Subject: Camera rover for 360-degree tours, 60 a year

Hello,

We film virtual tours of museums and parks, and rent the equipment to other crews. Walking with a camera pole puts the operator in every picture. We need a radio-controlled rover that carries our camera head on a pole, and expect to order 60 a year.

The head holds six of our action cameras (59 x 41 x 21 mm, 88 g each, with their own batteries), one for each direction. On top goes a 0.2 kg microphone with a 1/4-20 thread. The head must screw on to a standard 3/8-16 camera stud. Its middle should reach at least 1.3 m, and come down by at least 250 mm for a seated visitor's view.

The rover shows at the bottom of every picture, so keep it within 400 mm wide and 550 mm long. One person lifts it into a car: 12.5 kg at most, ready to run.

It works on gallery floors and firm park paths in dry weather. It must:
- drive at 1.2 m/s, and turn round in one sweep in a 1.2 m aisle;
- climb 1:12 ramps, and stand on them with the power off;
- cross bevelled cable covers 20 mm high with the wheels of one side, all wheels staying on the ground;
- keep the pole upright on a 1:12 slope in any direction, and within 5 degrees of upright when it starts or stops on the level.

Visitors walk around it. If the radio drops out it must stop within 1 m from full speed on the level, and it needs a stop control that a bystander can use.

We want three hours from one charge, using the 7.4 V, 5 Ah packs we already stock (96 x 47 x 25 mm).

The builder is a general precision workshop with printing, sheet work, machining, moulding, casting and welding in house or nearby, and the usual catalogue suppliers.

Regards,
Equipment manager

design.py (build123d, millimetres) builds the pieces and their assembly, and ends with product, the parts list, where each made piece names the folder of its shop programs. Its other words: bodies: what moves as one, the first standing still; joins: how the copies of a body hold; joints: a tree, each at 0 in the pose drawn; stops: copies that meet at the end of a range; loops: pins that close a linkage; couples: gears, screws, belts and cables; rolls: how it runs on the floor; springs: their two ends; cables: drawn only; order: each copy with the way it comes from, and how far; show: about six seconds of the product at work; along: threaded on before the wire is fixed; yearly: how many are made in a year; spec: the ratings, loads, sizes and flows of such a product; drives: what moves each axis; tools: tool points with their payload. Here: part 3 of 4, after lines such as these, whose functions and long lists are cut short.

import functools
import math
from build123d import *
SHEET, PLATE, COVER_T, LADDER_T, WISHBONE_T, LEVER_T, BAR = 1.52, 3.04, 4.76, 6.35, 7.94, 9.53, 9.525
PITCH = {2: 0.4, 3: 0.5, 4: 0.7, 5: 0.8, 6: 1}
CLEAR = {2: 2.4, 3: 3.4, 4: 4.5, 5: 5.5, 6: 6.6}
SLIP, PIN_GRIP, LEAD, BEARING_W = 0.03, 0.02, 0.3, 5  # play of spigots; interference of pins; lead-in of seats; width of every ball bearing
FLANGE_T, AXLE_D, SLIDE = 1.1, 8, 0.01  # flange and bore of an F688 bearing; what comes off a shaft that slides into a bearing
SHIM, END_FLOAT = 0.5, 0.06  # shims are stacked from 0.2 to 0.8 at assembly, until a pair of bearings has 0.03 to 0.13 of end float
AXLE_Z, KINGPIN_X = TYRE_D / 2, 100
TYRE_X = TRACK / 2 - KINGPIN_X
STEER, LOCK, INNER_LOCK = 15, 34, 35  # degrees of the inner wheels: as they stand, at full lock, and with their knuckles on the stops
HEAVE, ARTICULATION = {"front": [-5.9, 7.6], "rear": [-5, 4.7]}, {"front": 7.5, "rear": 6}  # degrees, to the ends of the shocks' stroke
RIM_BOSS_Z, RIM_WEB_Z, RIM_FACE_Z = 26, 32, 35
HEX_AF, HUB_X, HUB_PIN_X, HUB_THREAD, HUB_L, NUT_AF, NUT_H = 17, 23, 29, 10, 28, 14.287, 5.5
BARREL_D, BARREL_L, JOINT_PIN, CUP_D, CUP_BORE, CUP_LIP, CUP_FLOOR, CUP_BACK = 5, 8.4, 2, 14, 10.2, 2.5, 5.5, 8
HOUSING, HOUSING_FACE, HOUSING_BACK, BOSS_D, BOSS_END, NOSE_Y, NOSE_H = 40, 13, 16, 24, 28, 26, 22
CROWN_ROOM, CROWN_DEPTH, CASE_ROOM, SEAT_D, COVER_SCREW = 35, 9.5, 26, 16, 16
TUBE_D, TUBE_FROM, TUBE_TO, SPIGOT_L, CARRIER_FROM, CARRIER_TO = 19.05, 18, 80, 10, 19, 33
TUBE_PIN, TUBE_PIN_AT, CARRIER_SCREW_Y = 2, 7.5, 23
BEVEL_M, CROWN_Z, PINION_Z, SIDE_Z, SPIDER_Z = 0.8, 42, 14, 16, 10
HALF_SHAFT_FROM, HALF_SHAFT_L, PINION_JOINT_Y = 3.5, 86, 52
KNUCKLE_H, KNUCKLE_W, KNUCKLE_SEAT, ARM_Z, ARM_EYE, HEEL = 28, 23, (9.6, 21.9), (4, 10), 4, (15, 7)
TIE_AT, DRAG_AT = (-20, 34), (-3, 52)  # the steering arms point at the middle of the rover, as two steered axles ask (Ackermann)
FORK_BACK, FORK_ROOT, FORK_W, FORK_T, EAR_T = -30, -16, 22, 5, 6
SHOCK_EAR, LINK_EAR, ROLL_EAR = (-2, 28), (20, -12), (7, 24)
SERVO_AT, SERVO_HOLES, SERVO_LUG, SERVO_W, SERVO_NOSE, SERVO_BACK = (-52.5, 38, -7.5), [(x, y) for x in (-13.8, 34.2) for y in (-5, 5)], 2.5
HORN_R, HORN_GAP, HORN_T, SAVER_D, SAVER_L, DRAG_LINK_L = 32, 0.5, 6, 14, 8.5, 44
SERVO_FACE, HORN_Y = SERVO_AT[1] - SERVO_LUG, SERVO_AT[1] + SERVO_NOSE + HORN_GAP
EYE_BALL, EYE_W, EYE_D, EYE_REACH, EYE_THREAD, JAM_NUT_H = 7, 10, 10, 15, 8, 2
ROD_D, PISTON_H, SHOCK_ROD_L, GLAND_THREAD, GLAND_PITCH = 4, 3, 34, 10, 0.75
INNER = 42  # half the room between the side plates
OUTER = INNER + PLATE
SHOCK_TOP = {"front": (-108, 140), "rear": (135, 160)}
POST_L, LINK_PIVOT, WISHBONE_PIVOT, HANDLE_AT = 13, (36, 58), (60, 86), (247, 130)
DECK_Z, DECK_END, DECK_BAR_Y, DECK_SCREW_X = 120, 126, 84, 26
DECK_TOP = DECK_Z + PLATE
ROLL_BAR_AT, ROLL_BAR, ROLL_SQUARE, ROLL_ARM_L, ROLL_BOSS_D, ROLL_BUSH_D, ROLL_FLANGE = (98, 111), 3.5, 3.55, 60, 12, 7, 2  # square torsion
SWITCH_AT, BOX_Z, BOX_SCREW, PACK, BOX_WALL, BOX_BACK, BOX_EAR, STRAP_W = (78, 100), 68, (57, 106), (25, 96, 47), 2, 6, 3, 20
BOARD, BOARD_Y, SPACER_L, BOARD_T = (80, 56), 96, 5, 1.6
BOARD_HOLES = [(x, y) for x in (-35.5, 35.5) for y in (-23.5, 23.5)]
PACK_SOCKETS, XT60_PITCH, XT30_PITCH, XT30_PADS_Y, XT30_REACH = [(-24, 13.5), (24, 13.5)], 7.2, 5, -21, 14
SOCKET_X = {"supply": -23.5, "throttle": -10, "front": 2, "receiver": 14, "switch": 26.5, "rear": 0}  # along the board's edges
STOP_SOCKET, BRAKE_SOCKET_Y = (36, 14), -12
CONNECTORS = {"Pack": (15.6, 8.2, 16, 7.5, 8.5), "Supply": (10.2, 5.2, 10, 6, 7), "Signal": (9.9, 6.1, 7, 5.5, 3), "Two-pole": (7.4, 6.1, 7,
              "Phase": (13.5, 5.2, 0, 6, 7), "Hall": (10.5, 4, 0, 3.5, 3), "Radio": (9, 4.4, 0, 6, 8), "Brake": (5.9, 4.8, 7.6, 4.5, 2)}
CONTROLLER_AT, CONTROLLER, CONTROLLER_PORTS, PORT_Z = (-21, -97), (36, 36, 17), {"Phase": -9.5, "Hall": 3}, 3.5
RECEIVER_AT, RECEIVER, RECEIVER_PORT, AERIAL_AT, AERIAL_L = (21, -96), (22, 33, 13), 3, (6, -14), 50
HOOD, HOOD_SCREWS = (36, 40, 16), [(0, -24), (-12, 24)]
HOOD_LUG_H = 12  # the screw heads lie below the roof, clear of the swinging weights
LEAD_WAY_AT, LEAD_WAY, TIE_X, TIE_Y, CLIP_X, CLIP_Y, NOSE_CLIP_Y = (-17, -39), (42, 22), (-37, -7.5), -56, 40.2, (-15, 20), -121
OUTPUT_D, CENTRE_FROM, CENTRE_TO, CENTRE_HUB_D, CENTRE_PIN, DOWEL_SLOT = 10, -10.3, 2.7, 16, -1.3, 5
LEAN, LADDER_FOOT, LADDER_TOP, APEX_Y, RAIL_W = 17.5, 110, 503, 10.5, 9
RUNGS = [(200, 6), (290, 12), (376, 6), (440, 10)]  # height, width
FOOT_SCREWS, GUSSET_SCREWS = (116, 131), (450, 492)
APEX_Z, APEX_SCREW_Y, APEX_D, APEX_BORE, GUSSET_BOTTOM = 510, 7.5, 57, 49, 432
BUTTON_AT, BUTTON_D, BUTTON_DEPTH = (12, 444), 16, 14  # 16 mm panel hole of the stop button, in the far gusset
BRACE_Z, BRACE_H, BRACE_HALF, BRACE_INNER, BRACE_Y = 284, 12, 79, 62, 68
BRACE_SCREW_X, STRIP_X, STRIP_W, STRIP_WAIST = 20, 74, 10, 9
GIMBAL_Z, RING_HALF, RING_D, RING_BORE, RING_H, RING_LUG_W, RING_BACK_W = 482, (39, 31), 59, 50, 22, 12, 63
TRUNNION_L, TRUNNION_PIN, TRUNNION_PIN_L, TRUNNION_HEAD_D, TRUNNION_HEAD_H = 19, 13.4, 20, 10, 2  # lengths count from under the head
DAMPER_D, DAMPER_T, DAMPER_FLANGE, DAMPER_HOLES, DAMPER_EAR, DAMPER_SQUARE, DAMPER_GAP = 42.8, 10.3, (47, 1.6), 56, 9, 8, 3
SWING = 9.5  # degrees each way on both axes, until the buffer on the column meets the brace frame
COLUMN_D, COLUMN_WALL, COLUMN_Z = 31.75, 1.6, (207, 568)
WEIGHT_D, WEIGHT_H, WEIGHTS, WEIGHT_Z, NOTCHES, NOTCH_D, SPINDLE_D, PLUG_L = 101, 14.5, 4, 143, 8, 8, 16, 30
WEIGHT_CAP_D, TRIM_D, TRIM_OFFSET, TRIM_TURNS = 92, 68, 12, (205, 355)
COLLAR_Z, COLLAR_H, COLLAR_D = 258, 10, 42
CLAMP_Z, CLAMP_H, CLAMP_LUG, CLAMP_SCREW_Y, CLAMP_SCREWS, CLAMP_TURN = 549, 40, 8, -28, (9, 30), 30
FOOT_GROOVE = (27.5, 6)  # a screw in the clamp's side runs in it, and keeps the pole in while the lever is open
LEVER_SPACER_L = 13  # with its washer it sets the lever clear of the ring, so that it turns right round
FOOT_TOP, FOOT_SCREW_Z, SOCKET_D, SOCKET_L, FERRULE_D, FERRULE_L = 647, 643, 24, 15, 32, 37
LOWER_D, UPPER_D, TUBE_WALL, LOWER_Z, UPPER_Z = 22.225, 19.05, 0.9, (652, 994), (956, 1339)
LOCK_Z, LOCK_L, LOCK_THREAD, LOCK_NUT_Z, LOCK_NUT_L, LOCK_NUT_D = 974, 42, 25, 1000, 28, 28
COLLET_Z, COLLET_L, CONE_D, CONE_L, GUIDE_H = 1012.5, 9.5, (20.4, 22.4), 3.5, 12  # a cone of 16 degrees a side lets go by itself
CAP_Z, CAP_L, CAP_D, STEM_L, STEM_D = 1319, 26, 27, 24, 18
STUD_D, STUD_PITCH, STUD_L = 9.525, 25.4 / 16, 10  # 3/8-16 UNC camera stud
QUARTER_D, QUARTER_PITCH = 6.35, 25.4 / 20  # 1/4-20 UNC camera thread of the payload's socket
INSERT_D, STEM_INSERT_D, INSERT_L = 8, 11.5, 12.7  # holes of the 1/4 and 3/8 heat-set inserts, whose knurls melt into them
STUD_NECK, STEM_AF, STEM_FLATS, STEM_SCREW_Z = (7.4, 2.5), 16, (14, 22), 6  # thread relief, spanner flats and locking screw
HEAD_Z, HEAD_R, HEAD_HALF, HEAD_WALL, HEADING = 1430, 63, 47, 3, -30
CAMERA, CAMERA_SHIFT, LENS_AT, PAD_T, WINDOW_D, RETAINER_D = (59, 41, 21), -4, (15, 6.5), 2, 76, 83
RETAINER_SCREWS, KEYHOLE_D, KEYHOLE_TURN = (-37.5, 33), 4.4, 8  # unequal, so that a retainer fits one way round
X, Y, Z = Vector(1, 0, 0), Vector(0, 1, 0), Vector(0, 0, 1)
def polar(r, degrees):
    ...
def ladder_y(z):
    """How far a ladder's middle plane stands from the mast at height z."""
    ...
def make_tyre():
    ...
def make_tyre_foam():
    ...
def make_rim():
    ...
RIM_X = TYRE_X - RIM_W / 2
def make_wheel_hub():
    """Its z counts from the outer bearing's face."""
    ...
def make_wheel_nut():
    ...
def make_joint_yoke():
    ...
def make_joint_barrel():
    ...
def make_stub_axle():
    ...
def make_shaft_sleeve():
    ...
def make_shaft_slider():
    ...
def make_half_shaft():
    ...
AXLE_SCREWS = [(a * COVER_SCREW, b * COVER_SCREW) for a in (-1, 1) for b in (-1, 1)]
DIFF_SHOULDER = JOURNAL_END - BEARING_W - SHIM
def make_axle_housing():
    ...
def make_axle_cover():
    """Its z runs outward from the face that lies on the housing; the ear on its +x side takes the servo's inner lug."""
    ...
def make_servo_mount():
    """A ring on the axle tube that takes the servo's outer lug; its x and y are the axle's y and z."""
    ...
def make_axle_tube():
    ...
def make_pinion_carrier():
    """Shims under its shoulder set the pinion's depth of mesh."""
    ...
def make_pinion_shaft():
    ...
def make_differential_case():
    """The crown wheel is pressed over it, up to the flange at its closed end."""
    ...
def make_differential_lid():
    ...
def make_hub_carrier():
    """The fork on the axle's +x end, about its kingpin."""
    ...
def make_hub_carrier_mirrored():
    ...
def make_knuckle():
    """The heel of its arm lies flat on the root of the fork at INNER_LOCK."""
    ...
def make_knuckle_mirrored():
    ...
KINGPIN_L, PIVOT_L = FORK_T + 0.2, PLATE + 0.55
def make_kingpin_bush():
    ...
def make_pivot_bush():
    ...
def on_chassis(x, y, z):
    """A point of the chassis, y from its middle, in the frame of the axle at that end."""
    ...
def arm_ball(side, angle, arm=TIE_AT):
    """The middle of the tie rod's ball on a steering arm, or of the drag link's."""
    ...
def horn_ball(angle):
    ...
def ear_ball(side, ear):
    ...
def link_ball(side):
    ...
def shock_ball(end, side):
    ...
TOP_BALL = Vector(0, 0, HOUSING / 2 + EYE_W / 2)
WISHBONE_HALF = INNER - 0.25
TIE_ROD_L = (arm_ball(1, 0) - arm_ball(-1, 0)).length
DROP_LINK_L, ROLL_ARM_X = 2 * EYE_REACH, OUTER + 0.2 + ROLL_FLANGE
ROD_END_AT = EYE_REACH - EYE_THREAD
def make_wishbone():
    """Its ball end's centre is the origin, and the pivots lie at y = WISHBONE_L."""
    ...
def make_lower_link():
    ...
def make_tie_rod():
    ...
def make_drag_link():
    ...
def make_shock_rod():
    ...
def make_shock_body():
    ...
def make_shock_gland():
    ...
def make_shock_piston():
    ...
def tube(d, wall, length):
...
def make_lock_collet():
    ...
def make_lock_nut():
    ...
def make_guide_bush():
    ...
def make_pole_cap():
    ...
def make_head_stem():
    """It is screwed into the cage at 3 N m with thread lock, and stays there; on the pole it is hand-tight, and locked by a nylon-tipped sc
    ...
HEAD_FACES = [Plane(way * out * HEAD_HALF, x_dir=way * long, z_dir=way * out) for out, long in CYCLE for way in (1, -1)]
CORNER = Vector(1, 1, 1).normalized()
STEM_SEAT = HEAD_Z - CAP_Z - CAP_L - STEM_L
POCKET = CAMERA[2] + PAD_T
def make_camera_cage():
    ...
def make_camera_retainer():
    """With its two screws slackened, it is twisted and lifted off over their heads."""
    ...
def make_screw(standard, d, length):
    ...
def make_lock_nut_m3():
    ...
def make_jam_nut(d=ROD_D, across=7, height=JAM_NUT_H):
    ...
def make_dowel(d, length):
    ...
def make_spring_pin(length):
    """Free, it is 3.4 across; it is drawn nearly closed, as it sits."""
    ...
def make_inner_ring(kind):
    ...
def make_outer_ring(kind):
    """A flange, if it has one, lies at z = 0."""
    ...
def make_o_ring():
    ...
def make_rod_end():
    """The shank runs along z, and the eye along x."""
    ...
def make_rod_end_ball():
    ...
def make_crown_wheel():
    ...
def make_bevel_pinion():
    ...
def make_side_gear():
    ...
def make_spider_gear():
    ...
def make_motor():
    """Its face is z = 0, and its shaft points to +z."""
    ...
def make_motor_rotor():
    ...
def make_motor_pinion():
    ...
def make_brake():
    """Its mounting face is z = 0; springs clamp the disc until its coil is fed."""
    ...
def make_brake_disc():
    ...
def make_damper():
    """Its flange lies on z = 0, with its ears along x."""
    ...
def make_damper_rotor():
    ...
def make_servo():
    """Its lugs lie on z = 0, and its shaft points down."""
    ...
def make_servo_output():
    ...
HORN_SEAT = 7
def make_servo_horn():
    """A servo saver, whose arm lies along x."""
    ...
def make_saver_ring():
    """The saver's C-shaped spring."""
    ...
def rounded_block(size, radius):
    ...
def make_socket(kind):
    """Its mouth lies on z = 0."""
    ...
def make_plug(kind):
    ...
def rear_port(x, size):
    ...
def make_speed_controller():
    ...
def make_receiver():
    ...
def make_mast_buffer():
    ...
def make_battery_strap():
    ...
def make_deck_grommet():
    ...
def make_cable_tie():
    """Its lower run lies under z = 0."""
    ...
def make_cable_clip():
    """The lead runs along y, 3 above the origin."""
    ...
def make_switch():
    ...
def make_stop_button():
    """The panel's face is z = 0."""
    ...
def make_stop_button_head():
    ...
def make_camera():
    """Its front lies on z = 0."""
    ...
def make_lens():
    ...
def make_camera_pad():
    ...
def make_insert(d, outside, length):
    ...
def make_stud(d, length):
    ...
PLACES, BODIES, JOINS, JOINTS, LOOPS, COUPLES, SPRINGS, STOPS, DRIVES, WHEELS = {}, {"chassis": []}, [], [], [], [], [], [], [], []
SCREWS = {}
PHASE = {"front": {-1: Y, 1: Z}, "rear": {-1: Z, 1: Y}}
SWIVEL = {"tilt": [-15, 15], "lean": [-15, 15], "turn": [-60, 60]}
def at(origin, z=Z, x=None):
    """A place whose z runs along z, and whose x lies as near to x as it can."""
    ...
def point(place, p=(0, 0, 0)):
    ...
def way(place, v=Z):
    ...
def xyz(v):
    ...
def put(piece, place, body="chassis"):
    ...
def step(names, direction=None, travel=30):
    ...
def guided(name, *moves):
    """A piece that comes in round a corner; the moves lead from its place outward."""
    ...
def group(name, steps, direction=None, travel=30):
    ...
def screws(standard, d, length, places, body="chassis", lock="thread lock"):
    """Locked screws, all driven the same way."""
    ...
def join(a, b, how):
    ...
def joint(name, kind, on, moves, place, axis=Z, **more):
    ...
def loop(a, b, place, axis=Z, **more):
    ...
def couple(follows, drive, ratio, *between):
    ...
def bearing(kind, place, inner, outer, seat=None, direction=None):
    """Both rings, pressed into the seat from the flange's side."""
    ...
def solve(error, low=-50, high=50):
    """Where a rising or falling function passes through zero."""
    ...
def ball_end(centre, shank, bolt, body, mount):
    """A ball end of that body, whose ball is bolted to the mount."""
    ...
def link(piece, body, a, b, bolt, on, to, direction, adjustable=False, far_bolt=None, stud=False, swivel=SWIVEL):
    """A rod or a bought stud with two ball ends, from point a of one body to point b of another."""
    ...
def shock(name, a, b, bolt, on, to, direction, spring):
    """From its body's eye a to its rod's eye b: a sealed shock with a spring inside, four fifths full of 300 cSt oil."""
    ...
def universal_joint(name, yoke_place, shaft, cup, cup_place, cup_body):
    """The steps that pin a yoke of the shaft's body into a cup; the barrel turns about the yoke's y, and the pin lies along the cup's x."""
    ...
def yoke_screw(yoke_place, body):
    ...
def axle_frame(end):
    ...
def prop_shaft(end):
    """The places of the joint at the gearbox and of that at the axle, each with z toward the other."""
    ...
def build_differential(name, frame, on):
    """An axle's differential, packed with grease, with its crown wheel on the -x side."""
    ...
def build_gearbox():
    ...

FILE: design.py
def horn_angle(steered):
    return solve(lambda a: (horn_ball(a) - arm_ball(-1, steered, DRAG_AT)).length - DRAG_LINK_L, -65, 65)


def outer_angle(inner):
    return solve(lambda a: (arm_ball(1, inner) - arm_ball(-1, a)).length - TIE_ROD_L, 0, inner)


def steer_angles(end):
    """Of the knuckle with the drag link, of the other knuckle, and of the servo. The axles steer equally and opposite ways, so that they run in one track."""
    angles = {-1: outer_angle(STEER), 1: STEER} if end == "front" else {-1: -STEER, 1: -outer_angle(STEER)}
    return angles, horn_angle(angles[-1])


def drop_link(side):
    """Its ball on the hub carrier and its ball on the sway arm, and the way that arm points."""
    low = Vector(side * (KINGPIN_X + FORK_BACK - SPACER_L - EYE_W / 2), *ROLL_EAR)
    root, arm = on_chassis(side * (ROLL_ARM_X + LADDER_T + EYE_W / 2), *ROLL_BAR_AT), lambda a: Vector(0, -ROLL_ARM_L).rotate(Axis.X, a)
    reach = arm(solve(lambda a: (root + arm(a) - low).length - DROP_LINK_L, -20, 20))
    return low, root + reach, reach


def tube_pin(frame, x, skin, socket, tube_name, axle):
    """An axle tube is bonded in its socket with retaining compound, and clocked by a pin from the skin inward."""
    pin = put("Tube pin", frame * at((x, -skin, 0), Y), axle)
    join(tube_name, socket, "glue")
    join(pin, socket, "press")
    return step(pin, way(frame, -Y), 8)


def build_corner(end, frame, side, tube_name):
    """Hub carrier, knuckle and shafts at one end of an axle; and, apart, the steps that fit its wheel."""
    k, axle, out = (side + 3) // 2, f"{end} axle", way(frame, side * X)
    knuckle_body, wheel, shaft_body, barrel = (f"{end} {what} {k}" for what in ("knuckle", "wheel", "half shaft", "wheel barrel"))
    kingpin = frame * Pos(side * KINGPIN_X, 0, 0)
    steered = kingpin * Rot(0, 0, steer_angles(end)[0][side])
    yoke, spindle = kingpin * at((0, 0, 0), side * X, PHASE[end][side]), steered * at((0, 0, 0), side * X, PHASE[end][side])
    hand, axial = "" if side > 0 else " mirrored", way(spindle)
    carrier, knuckle = put("Hub carrier" + hand, kingpin, axle), put("Knuckle" + hand, steered, knuckle_body)
    stub, hub = put("Stub axle", spindle, wheel), put("Wheel hub", spindle * Pos(0, 0, HUB_X), wheel)
    drive_shaft = [*universal_joint(barrel, yoke, shaft_body, stub, spindle, wheel),
                   step(put("Half shaft", frame * at((side * HALF_SHAFT_FROM, 0, 0), side * X, PHASE[end][side]), shaft_body), -out, 10), yoke_screw(yoke, shaft_body)]
    pin = put("Hub pin", spindle * at((-7, 0, HUB_PIN_X), X), wheel)
    join(pin, hub, "press")
    join(pin, stub, "press")
    inside = [step(knuckle), {**bearing("F688", spindle * Pos(0, 0, KNUCKLE_SEAT[0] - FLANGE_T), wheel, knuckle_body, knuckle), "travel": 22},
              bearing("F688", spindle * at((0, 0, HUB_X), -Z), wheel, knuckle_body, knuckle),
              *group(shaft_body, drive_shaft, -axial, 45), step(put("Axle shim", spindle * Pos(0, 0, HUB_X + END_FLOAT), wheel), axial, 14), step(hub, axial, 14), step(pin, way(spindle, X), 16)]
    low, high = (point(frame, ball) for ball in drop_link(side)[:2])
    fork = [step(carrier), step(put("Spacer", at(low + out * EYE_W / 2, out), axle), -out, 6),
            *link("Drop link", f"{end} drop link {k}", low, high, out, axle, f"{end} sway arm {k}", -out, stud=True), screws("ISO7380", 3, 20, [at(low - out * EYE_W / 2, -out)], axle)]
    steps = [*group(f"{end} hub carrier {k}", fork, out, 26), tube_pin(frame, side * (TUBE_TO - TUBE_PIN_AT), FORK_W / 2, carrier, tube_name, axle), *group(knuckle_body, inside, out, 100)]
    for up in (Z, -Z):
        seat = steered * at(up * KNUCKLE_H / 2, up)
        steps += [step(put("Kingpin bush", seat, knuckle_body), up, 8), screws("ISO7380", 3, 10, [seat * Pos(0, 0, KINGPIN_L + 1)], knuckle_body)]
    stands = steer_angles(end)[0][side]
    swing = sorted(round(side * lock - stands, 1) for lock in (INNER_LOCK, -outer_angle(INNER_LOCK)))
    joint(f"{end} kingpin {k}", "hinge", axle, knuckle_body, kingpin, range=swing)
    STOPS.append({"joint": f"{end} kingpin {k}", "at": swing[side > 0], "between": [knuckle, carrier]})
    joint(wheel, "hinge", knuckle_body, wheel, spindle, side * Z)
    joint(barrel, "hinge", shaft_body, barrel, yoke, Y, range=[round(e * INNER_LOCK - side * stands, 1) for e in (-1, 1)] if PHASE[end][side] == Y else [-INNER_LOCK, INNER_LOCK])
    loop(barrel, wheel, spindle * Pos(BARREL_D / 2 - 0.5, 0, 0), X)
    rim, (tyre, foam) = put("Rim", spindle * Pos(0, 0, RIM_X), wheel), (put(piece, spindle * Pos(0, 0, TYRE_X), wheel) for piece in ("Tyre", "Tyre foam"))
    join(tyre, rim, "glue")
    WHEELS.append([wheel, tyre])
    nut = put("Wheel nut", spindle * Pos(0, 0, RIM_X + RIM_FACE_Z), wheel)
    join(nut, hub, "glue")  # screwed on at 2.5 N m, which the nylon rim bears, with removable thread lock
    return steps, [*group(wheel, [step(rim), step([tyre, foam], axial, 45)], axial, 45), step(nut, axial, 8)]


def build_axle(end):
    """The steps that build one axle and offer it up; and those that fit its wheels."""
    frame, axle, pinion_body = axle_frame(end), f"{end} axle", f"{end} pinion"
    across, inward = way(frame, X), way(frame, Y)
    housing, cover = put("Axle housing", frame, axle), put("Axle cover", frame * at((-HOUSING_FACE, 0, 0), -X, Y), axle)
    tubes, tube_steps = {}, {}
    for side, socket in ((1, housing), (-1, cover)):
        tubes[side] = put("Axle tube", frame * at((side * TUBE_FROM, 0, 0), side * X), axle)
        rings = bearing("685", frame * at((side * TUBE_TO, 0, 0), -side * X), f"{end} half shaft {(side + 3) // 2}", axle, tubes[side])
        tube_steps[side] = [step(tubes[side], side * across, 12), tube_pin(frame, side * (TUBE_FROM + TUBE_PIN_AT), BOSS_D / 2, socket, tubes[side], axle), rings]
    nose, (_, cup) = frame * at((0, 0, 0), Y, Z), prop_shaft(end)
    carrier, pinion = put("Pinion carrier", nose * Pos(0, 0, CARRIER_FROM), axle), put("Bevel pinion", nose, pinion_body)
    shaft = put("Pinion shaft", nose, pinion_body)
    join(pinion, shaft, "glue")  # the flat drives it, and retaining compound keeps it on
    cartridge = [step(carrier), bearing("F685", nose * Pos(0, 0, CARRIER_FROM - 1), pinion_body, axle, carrier),
                 bearing("F685", nose * at((0, 0, CARRIER_TO + 1), -Z), pinion_body, axle, carrier), *group(f"{end} pinion shaft", [step(shaft), step(pinion, -inward, 6)], -inward, 26),
                 step(put("Pinion shim", nose * Pos(0, 0, NOSE_Y), axle), -inward, 15)]
    case, lid, crown, differential = build_differential(end, frame, axle)
    # The sum of the two shim stacks sets the end float, and their difference 0.1 of backlash. Both are found with slip-fit set-up bearings.
    for side, journal in ((1, lid), (-1, case)):
        shoulder = frame * at((side * DIFF_SHOULDER, 0, 0), side * X)
        differential += [step(put("Axle shim", shoulder, f"{end} differential"), side * across, 8),
                         bearing("688", shoulder * Pos(0, 0, SHIM), f"{end} differential", axle, direction=side * across)]
        join(differential[-1]["put"][0], journal, "press")
    steps = [step(housing), *tube_steps[1], *group(pinion_body, cartridge, inward, 16), screws("ISO4026", 3, 8, [frame * at(((SEAT_D - SLIP) / 2 + 8, CARRIER_SCREW_Y, 0), X)], axle),
             *group(f"{end} differential", differential, -across, 40),
             *group(f"{end} axle cover", [step(cover), *tube_steps[-1]], -across, 10),
             screws("ISO4762", 3, 10, [frame * at((-HOUSING_BACK, y, z), -X) for y, z in AXLE_SCREWS], axle)]
    yoke, barrel, slider = nose * Pos(0, 0, PINION_JOINT_Y), f"{end} pinion barrel", f"{end} shaft slider"
    steps += [*group(slider, universal_joint(barrel, yoke, pinion_body, put("Shaft slider", cup, slider), cup, slider), inward, 10), yoke_screw(yoke, pinion_body)]
    joint(pinion_body, "hinge", axle, pinion_body, nose)
    # The ranges of a shaft's slider and barrels cover what suspension and steering ask of them; they have no stops of their own
    joint(slider, "slide", f"{end} shaft sleeve", slider, cup, range=[-3, 3])
    joint(barrel, "hinge", slider, barrel, cup, X, range=[-25, 25])
    for e in (-1, 1):
        loop(barrel, pinion_body, yoke * Pos(0, e * 3, 0), Y)
    couple(f"{end} differential", pinion_body, PINION_Z / CROWN_Z, crown, pinion)
    ring, wheels = frame * at((SERVO_AT[0] + SERVO_HOLES[0][0], 0, 0), X, Y), []
    steps += [step(put("Servo mount", ring, axle), -across, 20), screws("ISO7380", 3, 8, [ring * at((-TUBE_D / 2 - 8, 0, 0), -X)], axle)]
    for side in (-1, 1):
        corner, wheel = build_corner(end, frame, side, tubes[side])
        steps, wheels = steps + corner, wheels + wheel
    balls = {side: point(frame, arm_ball(side, angle)) for side, angle in steer_angles(end)[0].items()}
    steps += build_steering(end) + link("Tie rod", f"{end} tie rod", balls[-1], balls[1], Z, f"{end} knuckle 1", f"{end} knuckle 2", Z, adjustable=True)
    steps += [screws("ISO7380", 3, 16, [at(balls[side] + Z * EYE_W / 2)], f"{end} knuckle {k}") for k, side in ((1, -1), (2, 1))]
    return group(axle, steps, -way(cup), 40), wheels


def build_steering(end):
    """The servo behind the axle, its saver, and the drag link."""
    frame, axle, horn_body, knuckle, (angles, turned) = axle_frame(end), f"{end} axle", f"{end} horn", f"{end} knuckle 1", steer_angles(end)
    seat, inward = frame * at(SERVO_AT, -Y, X), way(frame, Y)
    servo, output = put("Steering servo", seat, axle), put("Steering servo output", seat, horn_body)
    horn_place = frame * at((SERVO_AT[0], HORN_Y, SERVO_AT[2]), Y, Z.rotate(Axis.Y, turned))
    horn, saver = put("Servo horn", horn_place, horn_body), put("Saver ring", horn_place, horn_body)
    join(horn, output, "press")
    a, b = point(frame, horn_ball(turned)), point(frame, arm_ball(-1, angles[-1], DRAG_AT))
    joint(f"{end} steering", "hinge", axle, horn_body, horn_place, range=sorted(round(horn_angle(lock) - turned) for lock in (-LOCK, outer_angle(LOCK))))
    DRIVES.append({"joint": f"{end} steering", "by": [servo, output], "rated": 0.7, "peak": 2, "speed": 300})
    linkage = [step([horn, saver]), *link("Drag link", f"{end} drag link", a, b, inward, horn_body, knuckle, -inward, adjustable=True, far_bolt=Z, swivel={**SWIVEL, "turn": [-90, 90]}),
               screws("ISO7380", 3, 16, [at(a - inward * EYE_W / 2, -inward)], horn_body)]
    return [step([servo, output], inward, 25), screws("ISO7380", 3, 8, [seat * at((x, y, 0), -Z) for x, y in SERVO_HOLES], axle), *group(horn_body, linkage, inward, 12),
            screws("ISO7380", 3, 8, [horn_place * Pos(0, 0, HORN_SEAT)], horn_body), screws("ISO7380", 3, 16, [at(b + Z * EYE_W / 2)], knuckle)]

def build_suspension(end):
    """Wishbone, axle and lower links; and, apart, the steps that fit the wheels."""
    frame, body, axle = axle_frame(end), f"{end} wishbone", f"{end} axle"
    across, ball, pivot = way(frame, X), point(frame, TOP_BALL), point(frame, on_chassis(0, *WISHBONE_PIVOT))
    along = (pivot - ball).normalized()
    place = at(ball, across.cross(along), across)
    inside = [step(put("Wishbone", place, body)), screws("ISO4026", 4, 16, [place * at((0, ROD_END_AT, 0), -Y)], body), ball_end(ball, along, Z, body, axle)]
    steps = group(body, inside, -along - 0.2 * Z, 90)
    for side in (-1, 1):
        seat = at(pivot + side * across * WISHBONE_HALF, side * across)
        steps += [step(put("Pivot bush", seat, body), side * across, 6), screws("ISO7380", 3, 12, [seat * Pos(0, 0, PIVOT_L + 1)], body)]
    joint(f"{end} suspension", "hinge", "chassis", body, at(pivot, across), range=HEAVE[end], lifted=True)
    joint(axle, "ball", body, axle, at(ball, way(frame, Y)), range={"tilt": [-15, 15], "lean": [-15, 15], "turn": [-ARTICULATION[end], ARTICULATION[end]]}, lifted=True)
    axle_steps, wheels = build_axle(end)
    steps += [*axle_steps, screws("ISO7380", 3, 16, [at(ball + Z * EYE_W / 2)], axle)]
    for k, side in ((1, -1), (2, 1)):
        a, b, out = point(frame, link_ball(side)), point(frame, ear_ball(side, LINK_EAR)), side * across
        steps += [*link("Lower link", f"{end} lower link {k}", a, b, out, "chassis", axle, out), screws("ISO7380", 3, 16, [at(b + out * EYE_W / 2, out)], axle),
                  screws("ISO7380", 3, 20, [at(a + out * EYE_W / 2, out)]), step(put("Lock nut M3", at(a - out * (EYE_W / 2 + PLATE), -out)), -out, 9)]
    return steps, wheels


def build_sway_bar(end):
    """A torsion bar through the side plates, with an arm to each drop link: it lets the axle heave, and resists its roll."""
    frame, steps, fastening, first = axle_frame(end), [], [], f"{end} sway arm 1"
    middle = frame * at(on_chassis(0, *ROLL_BAR_AT), -X, drop_link(1)[2])
    for k, side in ((1, -1), (2, 1)):
        body, out, place = f"{end} sway arm {k}", way(frame, side * X), middle * Pos(0, 0, -side * (ROLL_ARM_X + LADDER_T / 2))
        steps += [step(put("Torsion bush", middle * at((0, 0, -side * ROLL_ARM_X), side * Z), first), out, 7), step(put("Sway arm", place, body), -Z, 14)]
        fastening += [screws("ISO4026", 3, 4, [place * at((0, ROLL_BAR / 2 + 4, 0), Y)], body), screws("ISO7380", 3, 16, [at(point(frame, drop_link(side)[1]) + out * EYE_W / 2, out)], body)]
    bar = put("Torsion bar", middle, first)
    joint(first, "hinge", "chassis", first, middle, range=[-15, 15])
    joint(f"{end} torsion", "hinge", first, f"{end} sway arm 2", middle, range=[-16, 16], flexes=bar)
    return [*steps, step(bar, way(frame, X), 110), *fastening]


def build_shocks(end):
    """The front ones hang on screws that stand out from the side plates; the rear ones are screwed to the cross spacer."""
    frame, axle, steps = axle_frame(end), f"{end} axle", []
    for k, side in ((1, -1), (2, 1)):
        a, b, out = point(frame, shock_ball(end, side)), point(frame, ear_ball(side, SHOCK_EAR)), way(frame, side * X)
        outside = at(a + out * EYE_W / 2, out)
        steps += [step(put("Shock post", at(a - out * (EYE_W / 2 + POST_L), out)), out, 28), *shock(f"{end} shock {k}", a, b, out, "chassis", axle, out, f"{end.capitalize()} spring"),
                  screws("ISO7380", 3, 16, [at(b + out * EYE_W / 2, out)], axle), step(put("Lock nut M3", outside), out, 6) if end == "front" else screws("ISO7380", 3, 35, [outside])]
    return steps


def through_sides(d, length, places, body="chassis"):
    """Button screws from both sides, through the side plates or gussets at places (y, z)."""
    return [screws("ISO7380", d, length, [at((side * OUTER, y, z), side * X) for y, z in places], body) for side in (-1, 1)]


def build_frame():
    left, right = (put("Side plate", at((x, 0, 0), X, Y)) for x in (-OUTER, INNER))
    bars = [put("Deck bar", Pos(0, e * DECK_BAR_Y, DECK_BAR_Z)) for e in (-1, 1)]
    handle, switch = put("Cross spacer", at((0, *HANDLE_AT), X)), put("Main switch", at((OUTER, *SWITCH_AT), X, Y))
    join(switch, right, "snap")
    studs = {side: screws("ISO7380", 3, 30, [at((side * INNER, *SHOCK_TOP["front"]), -side * X)]) for side in (-1, 1)}
    return [step(left), studs[-1], *group("gearbox", build_gearbox(), X, 20), step([*bars, handle], X, 20), *group("right side", [step(right), studs[1]], X, 20),
            *through_sides(4, 10, SIDE_HOLES[CLEAR[4]]), *through_sides(3, 10, [HANDLE_AT]), step(switch, X, 20), step(put("Deck", Pos(0, 0, DECK_Z)), -Y, 275),
            screws("ISO10642", 3, 10, [Pos(x, y, DECK_TOP) for x, y in DECK_SCREWS])]


BOARD_Z = DECK_TOP + SPACER_L
BOARD_TOP = BOARD_Z + BOARD_T


def edge_socket(name, kind, y=-BOARD[1] / 2):
    """The kind and the mouth of a socket that lies on the board, and faces its nearer edge."""
    return kind, at((SOCKET_X[name], BOARD_Y + y, BOARD_TOP + CONNECTORS[kind][1] / 2), Y * y, X)


BOARD_SOCKETS = {**{f"pack {k}": ("Pack", at((x, BOARD_Y + y, BOARD_TOP + CONNECTORS["Pack"][2]), Z, X * x)) for k, (x, y) in enumerate(PACK_SOCKETS, 1)},
                 **{name: edge_socket(name, "Signal") for name in ("throttle", "front", "receiver")}, "rear": edge_socket("rear", "Signal", BOARD[1] / 2),
                 "supply": edge_socket("supply", "Supply", XT30_PADS_Y - XT30_REACH), "switch": edge_socket("switch", "Two-pole"),
                 "stop": ("Two-pole", at((STOP_SOCKET[0], BOARD_Y + STOP_SOCKET[1], BOARD_TOP + CONNECTORS["Two-pole"][2]), Z, Y)),
                 "brake": ("Brake", at((BOARD[0] / 2, BOARD_Y + BRAKE_SOCKET_Y, BOARD_TOP + CONNECTORS["Brake"][1] / 2), X, Y))}
UNIT_SOCKETS = {**{kind: (kind, Pos(*CONTROLLER_AT, DECK_TOP) * Location(rear_port(x, CONTROLLER))) for kind, x in CONTROLLER_PORTS.items()},
                "Radio": ("Radio", Pos(*RECEIVER_AT, DECK_TOP) * Location(rear_port(RECEIVER_PORT, RECEIVER)))}


def build_electrics():
    deck, board = "Deck-1", put("Power board", Pos(0, BOARD_Y, BOARD_Z))
    controller, receiver = put("Speed controller", Pos(*CONTROLLER_AT, DECK_TOP)), put("Radio receiver", Pos(*RECEIVER_AT, DECK_TOP))
    join(controller, deck, "glue")  # these two and the clips sit on foam tape, which is not drawn
    join(receiver, deck, "glue")
    sockets, plugs = {name: put(f"{kind} socket", mouth) for name, (kind, mouth) in BOARD_SOCKETS.items()}, []
    for socket in sockets.values():
        join(socket, board, "solder")
    for name, (kind, mouth) in {**UNIT_SOCKETS, **BOARD_SOCKETS}.items():
        plug = put(f"{kind} plug", mouth)
        join(plug, {**sockets, "Radio": receiver}.get(name, controller), "press")  # held by its sprung contacts, and pulled out by hand
        plugs.append(step(plug, way(mouth), 14))
    tie = put("Cable tie", Pos(sum(TIE_X) / 2, TIE_Y, DECK_Z))
    clips = [put("Cable clip", place) for place in (Pos(0, NOSE_CLIP_Y, DECK_TOP), *[at((side * CLIP_X, y, DECK_TOP), Z, side * X) for side in (-1, 1) for y in CLIP_Y])]
    join(tie, deck, "tie")
    for clip in clips:
        join(clip, deck, "glue")
    return [step(put("Deck grommet", Pos(*LEAD_WAY_AT, DECK_Z)), Z, 8), step([controller, receiver, *clips], Z), {"put": [tie], "in_place": "tied"},
            step(put("Receiver hood", Pos(*RECEIVER_AT, DECK_TOP)), Z, 70),
            screws("ISO7380", 3, 16, [Pos(*RECEIVER_AT, DECK_TOP + HOOD_LUG_H) * Pos(x, y) for x, y in HOOD_SCREWS], lock="nylon patch"),
            step([put("Spacer", Pos(x, BOARD_Y + y, DECK_TOP)) for x, y in BOARD_HOLES], Z), *group("power board", [step(board), step(sockets.values(), Z)], Z),
            screws("ISO7380", 3, 10, [Pos(x, BOARD_Y + y, BOARD_TOP) for x, y in BOARD_HOLES]), *plugs]


def build_packs():
    steps = []
    for side in (-1, 1):
        place = at((side * OUTER, 0, BOX_Z), Z, side * X)
        box, pack = put("Battery box", place), put("Battery pack", place * Pos(BOX_BACK + (PACK[0] + 1) / 2, 0, BOX_WALL))
        strap = put("Battery strap", place * Pos((BOX_BACK + PACK[0] + 1 + BOX_WALL + 1.4) / 2, 0, (PACK[2] + BOX_WALL) / 2))
        join(strap, box, "tie")
        steps += [step(box, side * X), screws("ISO7380", 3, 6, [place * at((BOX_EAR, e * BOX_SCREW[0], BOX_SCREW[1] - BOX_Z), X) for e in (-1, 1)], lock="nylon patch"),
                  step(pack, Z, 50), {"put": [strap], "in_place": "tied"}]
    return steps


ROLL_FACES = {e: at((0, e * RING_HALF[1], GIMBAL_Z), e * Y, Z) for e in (-1, 1)}
PITCH_FACES = {side: at((side * OUTER, 0, GIMBAL_Z), side * X, Z) for side in (-1, 1)}
RAIL_CLIPS = [at((INNER - RAIL_W, ladder_y(z), z), (0, *polar(1, LEAN)), -X) * Pos(0, 0, LADDER_T / 2) for z, _ in RUNGS[:3]]


def gimbal_bearing(face, inner, outer, seat):
    """Pressed by its outer ring into the loose piece, until its flange lies on that face."""
    return bearing("F688", face * at((0, 0, FLANGE_T), -Z), inner, outer, seat)


def gimbal_pivot(face, piece, body, holder, *pin_way):
    """A trunnion with its shims, through the bearing in that face. Pliers squeeze its pin in, so that the bearing feels none of it."""
    head = face * Pos(0, 0, TRUNNION_SEAT)
    trunnion, shim = put(piece, head, body), put("Axle shim", head * Pos(0, 0, -SHIM), body)
    pin = put("Trunnion pin", head * at((-TRUNNION_PIN_L / 2, 0, -TRUNNION_PIN), X), body)
    join(pin, holder, "press")
    join(pin, trunnion, "press")
    return trunnion, [*group(f"shimmed {trunnion.lower()}", [step(trunnion), step(shim, -way(face), 20)], way(face), 22), guided(pin, *pin_way)]


def mast_damper(face, trunnion, inner, outer, screw_l):
    """The damper centres itself on the trunnion's square before its screws are drawn up."""
    place, out = face * Pos(0, 0, DAMPER_GAP), way(face)
    ears = [place * Pos(e * DAMPER_HOLES / 2, 0, 0) for e in (-1, 1)]
    case, rotor = put("Mast damper", place, outer), put("Mast damper rotor", place, inner)
    join(rotor, trunnion, "glue")  # removable thread lock fills the square's play
    return [step([put("Damper spacer", ear * Pos(0, 0, -DAMPER_GAP), outer) for ear in ears], out, 5), step([case, rotor], out, 14),
            step([put("Damper washer", ear * Pos(0, 0, DAMPER_FLANGE[1]), outer) for ear in ears], out, 12),
            screws("ISO7380", 3, screw_l, [ear * Pos(0, 0, DAMPER_FLANGE[1] + 0.5) for ear in ears], outer)]


def build_column():
    column, hub = put("Column", Pos(0, 0, COLUMN_Z[0]), "column"), put("Gimbal hub", Pos(0, 0, GIMBAL_Z), "column")
    spindle, pin = put("Weight spindle", Pos(0, 0, WEIGHT_Z + STACK_H), "column"), put("Spindle pin", at((-SPINDLE_PIN_L / 2, 0, COLUMN_Z[0] + PLUG_PIN), X), "column")
    gimbal = Pos(0, 0, GIMBAL_Z)
    ring, key = put("Gimbal ring", gimbal, "gimbal ring"), put("Weight key", at((0, WEIGHT_KEY_R, COLUMN_Z[0]), -Z), "column")
    for a, b, how in ((spindle, column, "glue"), (pin, spindle, "press"), (key, spindle, "press"), (hub, column, "glue")):
        join(a, b, how)
    steps = [step(column), step(spindle, -Z, 35), step(key, -Z, 10)]
    for k, turn in enumerate(TRIM_TURNS):
        place = Pos(0, 0, COLUMN_Z[0] + k * LEVER_T) * Rot(0, 0, turn)
        steps += [step(put("Trim weight", place, "column"), Z, 365), screws("ISO4026", 3, 8, [place * at((-COLUMN_D / 2 - 8, 0, LEVER_T / 2), -X)], "column", "nylon patch")]
    steps.append(step(pin, X, 35))
    collar, buffer = put("Buffer collar", Pos(0, 0, COLLAR_Z), "column"), put("Mast buffer", Pos(0, 0, COLLAR_Z + COLLAR_H), "column")
    join(collar, column, "clamp")
    join(buffer, column, "glue")
    steps += [step(collar, Z, 315), screws("ISO4762", 4, 16, [at((-CLAMP_LUG, CLAMP_SCREW_Y, COLLAR_Z + COLLAR_H / 2), -X)], "column"), step(buffer, Z, 305), step(hub, Z, 110),
              *group("gimbal ring", [step(ring), *[gimbal_bearing(face, "column", "gimbal ring", ring) for face in ROLL_FACES.values()]], Z, 110)]
    for e, piece in ((-1, "Trunnion"), (1, "Damper trunnion")):
        trunnion, pivot = gimbal_pivot(ROLL_FACES[e], piece, "column", hub, 100 * Z)
        steps += pivot
    steps += mast_damper(ROLL_FACES[1] * Rot(0, 0, 90), trunnion, "column", "gimbal ring", 12)
    steps += [step(put("Counterweight", Pos(0, 0, WEIGHT_Z + k * WEIGHT_H), "column"), -Z, 62) for k in reversed(range(WEIGHTS))]
    underside = at((0, 0, WEIGHT_Z), -Z)
    joint("mast pitch", "hinge", "chassis", "gimbal ring", gimbal, X, range=[-SWING, SWING], holds_by="load")
    joint("mast roll", "hinge", "gimbal ring", "column", gimbal, Y, range=[-SWING, SWING], holds_by="load")
    steps += [step(put("Weight cap", underside, "column"), -Z, 5), screws("ISO10642", 6, 16, [underside * Pos(0, 0, LADDER_T)], "column")]
    return steps


def build_tower():
    steps = group("column", build_column())
    for end, e, turn in (("front", -1, Rot(0, 0, 0)), ("rear", 1, Rot(0, 0, 180))):
        ladder = put("Ladder", turn * at((0, -ladder_y(LADDER_FOOT), LADDER_FOOT), -LADDER_IN, X))
        bar = put("Brace bar", turn * Pos(0, 0, BRACE_Z))
        bolts = screws("ISO7380", 3, 12, [turn * at(rung_point(s * BRACE_SCREW_X, -LADDER_T / 2), -LADDER_IN) for s in (-1, 1)])
        steps += group(f"{end} ladder", [step(ladder), step(bar, way(turn, LADDER_IN), 10), bolts], way(turn, -Y), 60)
        STOPS.append({"joint": "mast pitch", "at": e * SWING, "between": ["Mast buffer-1", bar]})
    steps.append(step(put("Apex plate", Pos(0, 0, APEX_Z - LADDER_T / 2)), Z, 70))
    for side, piece in ((1, "Gusset"), (-1, "Damper gusset")):
        gusset = put(piece, at((side * INNER, 0, 0), side * X, side * Y))
        steps += group(piece.lower(), [step(gusset), gimbal_bearing(PITCH_FACES[side], "gimbal ring", "chassis", gusset)], side * X, 10)
    steps += through_sides(3, 10, GUSSET_HOLES)
    for side, piece in ((1, "Trunnion"), (-1, "Damper trunnion")):  # shimmed only now, with the apex screwed tight
        trunnion, pivot = gimbal_pivot(PITCH_FACES[side], piece, "gimbal ring", "Gimbal ring-1", -70 * Z, side * 60 * X)
        steps += pivot
    steps += [*mast_damper(PITCH_FACES[-1], trunnion, "gimbal ring", "chassis", 16), step(put("Lock nut M3", at((-INNER, 0, GIMBAL_Z - DAMPER_HOLES / 2), X)), X, 9)]
    steps += [step([put(piece, at((-OUTER, *BUTTON_AT), -X)) for piece in ("Stop button", "Stop button head")], -X, 16),
              guided(put("Stop button nut", at((-INNER, *BUTTON_AT), X)), 12 * X, -35 * Z, -60 * X)]
    clips = [put("Cable clip", place) for place in RAIL_CLIPS]
    for clip in clips:
        join(clip, ladder, "glue")
    steps.append(step(clips, way(RAIL_CLIPS[0]), 8))
    for side in (-1, 1):
        strip = put("Brace strip", at((side * STRIP_X, 0, BRACE_Z + BRACE_H), Z, side * X))
        steps.append(step(strip, side * X, 20))
        STOPS.append({"joint": "mast roll", "at": -side * SWING, "between": ["Mast buffer-1", strip]})
    corners = [Pos(side * STRIP_X, e * BRACE_Y, BRACE_Z) for side in (-1, 1) for e in (-1, 1)]
    steps += [screws("ISO4762", 3, 20, [corner * Pos(0, 0, BRACE_H + PLATE) for corner in corners]), step([put("Lock nut M3", corner * Rot(180, 0, 0)) for corner in corners], -Z, 7)]
    return [*group("tower", steps, Z, 70), *through_sides(3, 10, [(e * ladder_y(z), z) for e in (-1, 1) for z in FOOT_SCREWS]),
            step(put("Cross spacer", at((0, *SHOCK_TOP["rear"]), X)), Y, 20)]


def build_head():
    """The cage stands on a corner, and the camera on its z face looks up toward HEADING."""
    place = Pos(0, 0, HEAD_Z) * Rot(0, 0, HEADING) * at((0, 0, 0), CORNER, Z).inverse()
    cage = put("Camera cage", place, "upper pole")
    steps = [step(cage)]
    for out, piece in ((-Z, "Stem insert"), (Z, "Cage insert")):
        insert = put(piece, at(Z * HEAD_Z + out * STEM_SEAT, out), "upper pole")
        join(insert, cage, "press")  # these and the retainers' inserts are knurled and set in hot
        steps.append(step(insert, out, 14))
    for face in HEAD_FACES:
        face = place * Location(face)
        out, pocket = way(face), face * Pos(CAMERA_SHIFT, 0, 0)
        pad = put("Camera pad", pocket * Pos(0, 0, -POCKET), "upper pole")
        join(pad, cage, "glue")
        bosses = [face * Pos(x, 0, 0) for x in RETAINER_SCREWS]
        inserts = [put("Retainer insert", boss, "upper pole") for boss in bosses]
        for each in inserts:
            join(each, cage, "press")
        steps += [step(inserts, out, 6), step(pad, out), step([put("Camera", pocket, "upper pole"), put("Camera lens", pocket * Pos(*LENS_AT), "upper pole")], out),
                  step(put("Camera retainer", face, "upper pole"), out, 10), screws("ISO4762", 2, 6, [boss * Pos(0, 0, SHEET) for boss in bosses], "upper pole", "nylon patch")]
    stem = Pos(0, 0, CAP_Z + CAP_L)
    return [*group("head", steps + [step(put("Head stem", stem, "upper pole"), -Z, 12)], Z, 14),
            screws("ISO4026", 4, 4, [stem * at((0, STUD_D / 2 + 4, STEM_SCREW_Z), Y)], "upper pole", "nylon tip")]


def build_pole():
    height = lambda piece, z, body="pole": put(piece, Pos(0, 0, z), body)
    place = Pos(0, 0, CLAMP_Z) * Rot(0, 0, CLAMP_TURN)
    clamp = put("Pole clamp", place, "column")
    join(clamp, "Column-1", "clamp")
    lower_screw, upper_screw = (place * at((-CLAMP_LUG, CLAMP_SCREW_Y, z), -X, -Z) for z in CLAMP_SCREWS)
    spacer, washer = put("Lever spacer", upper_screw, "column"), put("Lever washer", upper_screw * Pos(0, 0, LEVER_SPACER_L), "column")
    lever = put("Clamp lever", upper_screw * Pos(0, 0, LEVER_SPACER_L + 1), "lever")  # a wing nut, on a screw that is threaded up to its head
    steps = [step(clamp, Z, 22), screws("ISO4762", 5, 16, [lower_screw], "column"), screws("ISO7380", 5, 40, [upper_screw * at((0, 0, -2 * CLAMP_LUG), -Z)], "column"),
             *[step(each, way(upper_screw), 25) for each in (spacer, washer, lever)]]
    foot, ferrule, lower, sleeve = (height(*v) for v in (("Pole foot", COLUMN_Z[1]), ("Pole ferrule", FOOT_TOP), ("Lower tube", LOWER_Z[0]), ("Lock sleeve", LOCK_Z)))
    upper, guide, cap = (height(*v, "upper pole") for v in (("Upper tube", UPPER_Z[0]), ("Guide bush", UPPER_Z[0]), ("Pole cap", CAP_Z)))
    collet, nut = height("Lock collet", COLLET_Z), height("Lock nut", LOCK_NUT_Z, "lock nut")
    for a, b in ((lower, ferrule), (sleeve, lower), (guide, upper), (cap, upper)):
        join(a, b, "glue")
    pole = [step(lower), step(ferrule, -Z, 35), *group("upper tube", [step(upper), step(guide, -Z, 20)], Z, 55), step(sleeve, Z, 370), step(collet, Z, 335), step(nut, Z, 345),
            step(cap, Z, 22), step(foot, -Z, 18)]
    pole += [screws("ISO4762", 3, 8, [at((*polar(SOCKET_D / 2 - 0.03 + 8, a), FOOT_SCREW_Z), (*polar(1, a), 0))], "pole") for a in FOOT_SCREW_ANGLES]
    # Lever and lock nut have the range in which they are used, and can be screwed right off
    joint("clamp lever", "screw", "column", "lever", upper_screw, pitch=PITCH[5], range=[0, 360])
    joint("head heading", "hinge", "column", "pole", Pos(0, 0, COLUMN_Z[1]), holds_by=[clamp, foot], after={"clamp lever": 180})
    joint("twist lock", "screw", "pole", "lock nut", Pos(0, 0, LOCK_NUT_Z), pitch=1, range=[0, 360])
    stroke = [LOCK_NUT_Z + LOCK_NUT_L + 1 - CAP_Z, LOWER_Z[1] - UPPER_Z[0]]
    joint("pole height", "slide", "pole", "upper pole", Pos(0, 0, LOCK_NUT_Z), range=stroke, holds_by=[collet, upper], after={"twist lock": 360})
    STOPS.extend([{"joint": "pole height", "at": stroke[0], "between": [cap, nut]}, {"joint": "pole height", "at": stroke[1], "between": [guide, sleeve]}])
    # Two screws in the clamp's side: the lower bears on the column, and the upper stands in the foot's groove
    low, high = (place * at((COLLAR_D / 2, 0, z), X) for z in CLAMP_SCREWS)
    side_screws = [step([put("Side nut", seat, "column") for seat in (low, high)], way(low), 6),
                   screws("ISO4762", 5, 10, [low * Pos(0, 0, (COLUMN_D - COLLAR_D) / 2 + 10), high * Pos(0, 0, (FOOT_GROOVE[0] - COLLAR_D) / 2 + 10.5)], "column")]
    return [*steps, *group("pole", pole, Z, 24), *side_screws, *build_head()]


ORDER = build_frame()
(front_axle, front_wheels), (rear_axle, rear_wheels) = build_suspension("front"), build_suspension("rear")
ORDER += [*front_axle, *rear_axle, *build_electrics(), *build_tower()]
ORDER += [*build_sway_bar("front"), *build_sway_bar("rear"), *build_shocks("front"), *build_shocks("rear"), *build_packs(), *front_wheels, *rear_wheels, *build_pole()]


def copies(piece, shape):
    return [place * shape for place in PLACES[piece]]


def screw_copies(piece):
    return copies(piece, make_screw(*SCREWS[piece]))


if __name__ == "__main__":
    assembly = Compound(children=[
        *copies("Side plate", make_side_plate()),  # Side plate
        *copies("Deck bar", make_deck_bar()),  # Deck bar
        *copies("Cross spacer", make_cross_spacer()),  # Cross spacer
        *copies("Gearbox case", make_gearbox_case()),  # Gearbox case
        *copies("Gearbox cover", make_gearbox_cover()),  # Gearbox cover
        *copies("Lay shaft", make_lay_shaft()),  # Lay shaft
        *copies("Spur wheel", make_spur_wheel()),  # Spur wheel
        *copies("Differential case", make_differential_case()),  # Differential case
        *copies("Differential lid", make_differential_lid()),  # Differential lid
        *copies("Pinion shaft", make_pinion_shaft()),  # Pinion shaft
        *copies("Centre wheel", make_centre_wheel()),  # Centre wheel
        *copies("Output shaft", make_output_shaft()),  # Output shaft
        *copies("Shaft sleeve", make_shaft_sleeve()),  # Shaft sleeve
        *copies("Joint yoke", make_joint_yoke()),  # Joint yoke
        *copies("Joint barrel", make_joint_barrel()),  # Joint barrel
        *copies("Deck", make_deck()),  # Deck
        *copies("Drag link", make_drag_link()),  # Drag link
        *copies("Wishbone", make_wishbone()),  # Wishbone
        *copies("Pivot bush", make_pivot_bush()),  # Pivot bush
        *copies("Axle housing", make_axle_housing()),  # Axle housing
        *copies("Axle cover", make_axle_cover()),  # Axle cover
        *copies("Axle tube", make_axle_tube()),  # Axle tube
        *copies("Servo mount", make_servo_mount()),  # Servo mount
        *copies("Pinion carrier", make_pinion_carrier()),  # Pinion carrier
        *copies("Shaft slider", make_shaft_slider()),  # Shaft slider
        *copies("Hub carrier mirrored", make_hub_carrier_mirrored()),  # Hub carrier mirrored
        *copies("Knuckle mirrored", make_knuckle_mirrored()),  # Knuckle mirrored
        *copies("Stub axle", make_stub_axle()),  # Stub axle
        *copies("Wheel hub", make_wheel_hub()),  # Wheel hub
        *copies("Half shaft", make_half_shaft()),  # Half shaft
        *copies("Kingpin bush", make_kingpin_bush()),  # Kingpin bush
        *copies("Rim", make_rim()),  # Rim
        *copies("Wheel nut", make_wheel_nut()),  # Wheel nut
        *copies("Hub carrier", make_hub_carrier()),  # Hub carrier
        *copies("Knuckle", make_knuckle()),  # Knuckle
        *copies("Tie rod", make_tie_rod()),  # Tie rod
        *copies("Lower link", make_lower_link()),  # Lower link
        *copies("Torsion bar", make_torsion_bar()),  # Torsion bar
        *copies("Torsion bush", make_torsion_bush()),  # Torsion bush
        *copies("Sway arm", make_sway_arm()),  # Sway arm
        *copies("Shock post", make_shock_post()),  # Shock post
        *copies("Shock body", make_shock_body()),  # Shock body
        *copies("Shock gland", make_shock_gland()),  # Shock gland
        *copies("Shock rod", make_shock_rod()),  # Shock rod
        *copies("Shock piston", make_shock_piston()),  # Shock piston
        *copies("Front spring", make_front_spring()),  # Front spring
        *copies("Power board", make_power_board()),  # Power board
        *copies("Receiver hood", make_receiver_hood()),  # Receiver hood
        *copies("Column", make_column()),  # Column
        *copies("Gimbal hub", make_gimbal_hub()),  # Gimbal hub
        *copies("Weight spindle", make_weight_spindle()),  # Weight spindle
        *copies("Buffer collar", make_buffer_collar()),  # Buffer collar
        *copies("Gimbal ring", make_gimbal_ring()),  # Gimbal ring
        *copies("Trunnion", make_trunnion()),  # Trunnion
        *copies("Damper trunnion", make_damper_trunnion()),  # Damper trunnion
        *copies("Counterweight", make_counterweight()),  # Counterweight
        *copies("Weight cap", make_weight_cap()),  # Weight cap
        *copies("Trim weight", make_trim_weight()),  # Trim weight
        *copies("Ladder", make_ladder()),  # Ladder
        *copies("Brace bar", make_brace_bar()),  # Brace bar
        *copies("Apex plate", make_apex_plate()),  # Apex plate
        *copies("Gusset", make_gusset()),  # Gusset
        *copies("Damper gusset", make_damper_gusset()),  # Damper gusset
        *copies("Brace strip", make_brace_strip()),  # Brace strip
        *copies("Rear spring", make_rear_spring()),  # Rear spring
        *copies("Battery box", make_battery_box()),  # Battery box
        *copies("Pole clamp", make_pole_clamp()),  # Pole clamp
        *copies("Clamp lever", make_clamp_lever()),  # Clamp lever
        *copies("Pole foot", make_pole_foot()),  # Pole foot
        *copies("Pole ferrule", make_pole_ferrule()),  # Pole ferrule
        *copies("Lower tube", make_lower_tube()),  # Lower tube
        *copies("Lock sleeve", make_lock_sleeve()),  # Lock sleeve
        *copies("Upper tube", make_upper_tube()),  # Upper tube
        *copies("Guide bush", make_guide_bush()),  # Guide bush
        *copies("Pole cap", make_pole_cap()),  # Pole cap
        *copies("Lock collet", make_lock_collet()),  # Lock collet
        *copies("Lock nut", make_lock_nut()),  # Lock nut
        *copies("Camera cage", make_camera_cage()),  # Camera cage
        *copies("Camera pad", make_camera_pad()),  # Camera pad
        *copies("Camera retainer", make_camera_retainer()),  # Camera retainer
        *copies("Head stem", make_head_stem()),  # Head stem
        *copies("Main switch", make_switch()),  # Main switch
        *copies("Stop button", make_stop_button()),  # Stop button
        *copies("Stop button head", make_stop_button_head()),  # Stop button head
        *copies("Stop button nut", tube(BUTTON_D + 4, 2, 3)),  # Stop button nut
        *copies("Drive brake", make_brake()),  # Drive brake
        *copies("Drive brake disc", make_brake_disc()),  # Drive brake disc
        *copies("Drive motor", make_motor()),  # Drive motor
        *copies("Drive motor rotor", make_motor_rotor()),  # Drive motor rotor
        *copies("Motor pinion", make_motor_pinion()),  # Motor pinion
        *copies("Side gear", make_side_gear()),  # Side gear
        *copies("Spider gear", make_spider_gear()),  # Spider gear
        *copies("Spider pin", make_dowel(3, 24)),  # Spider pin
        *copies("Cover dowel", make_dowel(3, 10)),  # Cover dowel
        *copies("Joint pin", make_dowel(JOINT_PIN, CUP_D)),  # Joint pin
        *copies("Steering servo", make_servo()),  # Steering servo
        *copies("Steering servo output", make_servo_output()),  # Steering servo output
        *copies("Servo horn", make_servo_horn()),  # Servo horn
        *copies("Saver ring", make_saver_ring()),  # Saver ring
        *copies("Tyre", make_tyre()),  # Tyre
        *copies("Tyre foam", make_tyre_foam()),  # Tyre foam
        *copies("Drop link", make_stud(ROD_D, DROP_LINK_L - 2 * ROD_END_AT)),  # Drop link
        *copies("Jam nut", make_jam_nut()),  # Jam nut
        *copies("Side nut", make_jam_nut(5, 8, 2.7)),  # Side nut
        *copies("Ball end", make_rod_end()),  # Ball end
        *copies("Ball end ball", make_rod_end_ball()),  # Ball end ball
        *copies("Tube pin", make_dowel(TUBE_PIN, 6)),  # Tube pin
        *copies("Bevel pinion", make_bevel_pinion()),  # Bevel pinion
        *copies("Crown wheel", make_crown_wheel()),  # Crown wheel
        *copies("Hub pin", make_spring_pin(14)),  # Hub pin
        *copies("Trunnion pin", make_spring_pin(TRUNNION_PIN_L)),  # Trunnion pin
        *copies("Axle shim", tube(10, 0.98, SHIM)),  # Axle shim
        *copies("Pinion shim", tube(22, 2.98, SHIM)),  # Pinion shim
        *copies("Centre pin", make_dowel(3, CENTRE_HUB_D)),  # Centre pin

        *copies("Lock nut M3", make_lock_nut_m3()),  # Lock nut M3
        *copies("Rod seal", make_o_ring()),  # Rod seal
        *copies("Speed controller", make_speed_controller()),  # Speed controller
        *copies("Radio receiver", make_receiver()),  # Radio receiver
        *copies("Pack socket", make_socket("Pack")),  # Pack socket
        *copies("Pack plug", make_plug("Pack")),  # Pack plug
        *copies("Supply socket", make_socket("Supply")),  # Supply socket
        *copies("Supply plug", make_plug("Supply")),  # Supply plug
        *copies("Signal socket", make_socket("Signal")),  # Signal socket
        *copies("Signal plug", make_plug("Signal")),  # Signal plug
        *copies("Two-pole socket", make_socket("Two-pole")),  # Two-pole socket
        *copies("Two-pole plug", make_plug("Two-pole")),  # Two-pole plug
        *copies("Brake socket", make_socket("Brake")),  # Brake socket
        *copies("Brake plug", make_plug("Brake")),  # Brake plug
        *copies("Phase plug", make_plug("Phase")),  # Phase plug
        *copies("Hall plug", make_plug("Hall")),  # Hall plug
        *copies("Radio plug", make_plug("Radio")),  # Radio plug
        *copies("Cable tie", make_cable_tie()),  # Cable tie
        *copies("Cable clip", make_cable_clip()),  # Cable clip
        *copies("Deck grommet", make_deck_grommet()),  # Deck grommet
        *copies("Mast buffer", make_mast_buffer()),  # Mast buffer
        *copies("Mast damper", make_damper()),  # Mast damper
        *copies("Mast damper rotor", make_damper_rotor()),  # Mast damper rotor
        *copies("Damper spacer", tube(8, 2.4, DAMPER_GAP)),  # Damper spacer
        *copies("Damper washer", tube(7, 1.9, 0.5)),  # Damper washer
        *copies("Spacer", tube(6, 1.4, SPACER_L)),  # Spacer
        *copies("Spindle pin", make_dowel(4, SPINDLE_PIN_L)),  # Spindle pin
        *copies("Weight key", make_dowel(5, 60)),  # Weight key
        *copies("Battery pack", rounded_block(PACK, 2)),  # Battery pack
        *copies("Battery strap", make_battery_strap()),  # Battery strap
        *copies("Lever washer", tube(10, 2.35, 1)),  # Lever washer
        *copies("Lever spacer", tube(10, 2.35, LEVER_SPACER_L)),  # Lever spacer
        *copies("Cage insert", make_insert(QUARTER_D, INSERT_D, INSERT_L)),  # Cage insert
        *copies("Stem insert", make_insert(STUD_D, STEM_INSERT_D, INSERT_L)),  # Stem insert
        *copies("Retainer insert", make_insert(2, 3, 4)),  # Retainer insert
        *copies("Camera", make_camera()),  # Camera
        *copies("Camera lens", make_lens()),  # Camera lens
        *copies("Bearing 685 inner ring", make_inner_ring("685")),  # Bearing 685 inner ring
        *copies("Bearing 685 outer ring", make_outer_ring("685")),  # Bearing 685 outer ring
        *copies("Bearing 688 inner ring", make_inner_ring("688")),  # Bearing 688 inner ring
        *copies("Bearing 688 outer ring", make_outer_ring("688")),  # Bearing 688 outer ring
        *copies("Bearing F685 inner ring", make_inner_ring("F685")),  # Bearing F685 inner ring
        *copies("Bearing F685 outer ring", make_outer_ring("F685")),  # Bearing F685 outer ring
        *copies("Bearing F688 inner ring", make_inner_ring("F688")),  # Bearing F688 inner ring
        *copies("Bearing F688 outer ring", make_outer_ring("F688")),  # Bearing F688 outer ring
        *screw_copies("Button screw M3x10, thread lock"),  # Button screw M3x10, thread lock
        *screw_copies("Button screw M3x12, thread lock"),  # Button screw M3x12, thread lock
        *screw_copies("Button screw M3x16, thread lock"),  # Button screw M3x16, thread lock
        *screw_copies("Button screw M3x16, nylon patch"),  # Button screw M3x16, nylon patch
        *screw_copies("Button screw M3x20, thread lock"),  # Button screw M3x20, thread lock
        *screw_copies("Button screw M3x30, thread lock"),  # Button screw M3x30, thread lock
        *screw_copies("Button screw M3x35, thread lock"),  # Button screw M3x35, thread lock
        *screw_copies("Button screw M3x6, nylon patch"),  # Button screw M3x6, nylon patch
        *screw_copies("Button screw M3x8, thread lock"),  # Button screw M3x8, thread lock
        *screw_copies("Button screw M4x10, thread lock"),  # Button screw M4x10, thread lock
        *screw_copies("Button screw M5x40, thread lock"),  # Button screw M5x40, thread lock
        *screw_copies("Cap screw M2x6, nylon patch"),  # Cap screw M2x6, nylon patch
        *screw_copies("Cap screw M2x6, thread lock"),  # Cap screw M2x6, thread lock
        *screw_copies("Cap screw M2x16, thread lock"),  # Cap screw M2x16, thread lock
        *screw_copies("Cap screw M3x10, thread lock"),  # Cap screw M3x10, thread lock
        *screw_copies("Cap screw M3x20, thread lock"),  # Cap screw M3x20, thread lock
        *screw_copies("Cap screw M3x8, thread lock"),  # Cap screw M3x8, thread lock
        *screw_copies("Cap screw M4x16, thread lock"),  # Cap screw M4x16, thread lock
        *screw_copies("Cap screw M5x10, thread lock"),  # Cap screw M5x10, thread lock
        *screw_copies("Cap screw M5x16, thread lock"),  # Cap screw M5x16, thread lock
        *screw_copies("Countersunk screw M3x10, thread lock"),  # Countersunk screw M3x10, thread lock
        *screw_copies("Countersunk screw M6x16, thread lock"),  # Countersunk screw M6x16, thread lock
        *screw_copies("Set screw M3x3, thread lock"),  # Set screw M3x3, thread lock
        *screw_copies("Set screw M3x4, thread lock"),  # Set screw M3x4, thread lock
        *screw_copies("Set screw M3x8, nylon patch"),  # Set screw M3x8, nylon patch
        *screw_copies("Set screw M3x8, thread lock"),  # Set screw M3x8, thread lock
        *screw_copies("Set screw M4x16, thread lock"),  # Set screw M4x16, thread lock
        *screw_copies("Set screw M4x4, nylon tip"),  # Set screw M4x4, nylon tip
    ])


# ---------------------------------------------------------------- product


def cable(d, colour, *through):
    """Through (point, direction) on the chassis, or (point, direction, body)."""
    return {"d": d, "finish": f"{colour} rubber", "through": [[(*body, "chassis")[0], xyz(p), xyz(direction.normalized())] for p, direction, *body in through]}


def plug_back(name):
    kind, mouth = {**UNIT_SOCKETS, **BOARD_SOCKETS}[name]
    return point(mouth, (0, 0, CONNECTORS[kind][4]))


def pack_leads(side):
    """From the top of a pack, round the swing of the weights, down into its plug."""
    (x, y, top), leads = plug_back("pack 2"), []
    for k, colour in enumerate(("black", "red")):
        out, pin, foot = side * (60 + 6 * k), side * (x + XT60_PITCH * (0.5 - k)), BOX_Z + BOX_WALL + PACK[2]
        leads.append(cable(3, colour, ((out, 40, foot), Z), ((out, 51, foot + 11), Y), ((out, y - 12, foot + 12), Y), ((out, y, foot + 24), Z),
                           (((out + pin) / 2, y, top + 11 + 5 * k), -side * X), ((pin, y, top), -Z)))
    return leads


def servo_loop(end):
    """From the top of a servo, in a slack loop toward the end of the deck."""
    frame = axle_frame(end)
    return (point(frame, (-23, SERVO_AT[1] - SERVO_BACK, SERVO_AT[2] + SERVO_W / 2)), Z, f"{end} axle"), (point(frame, (-20, 2, 45)), Z, f"{end} axle")
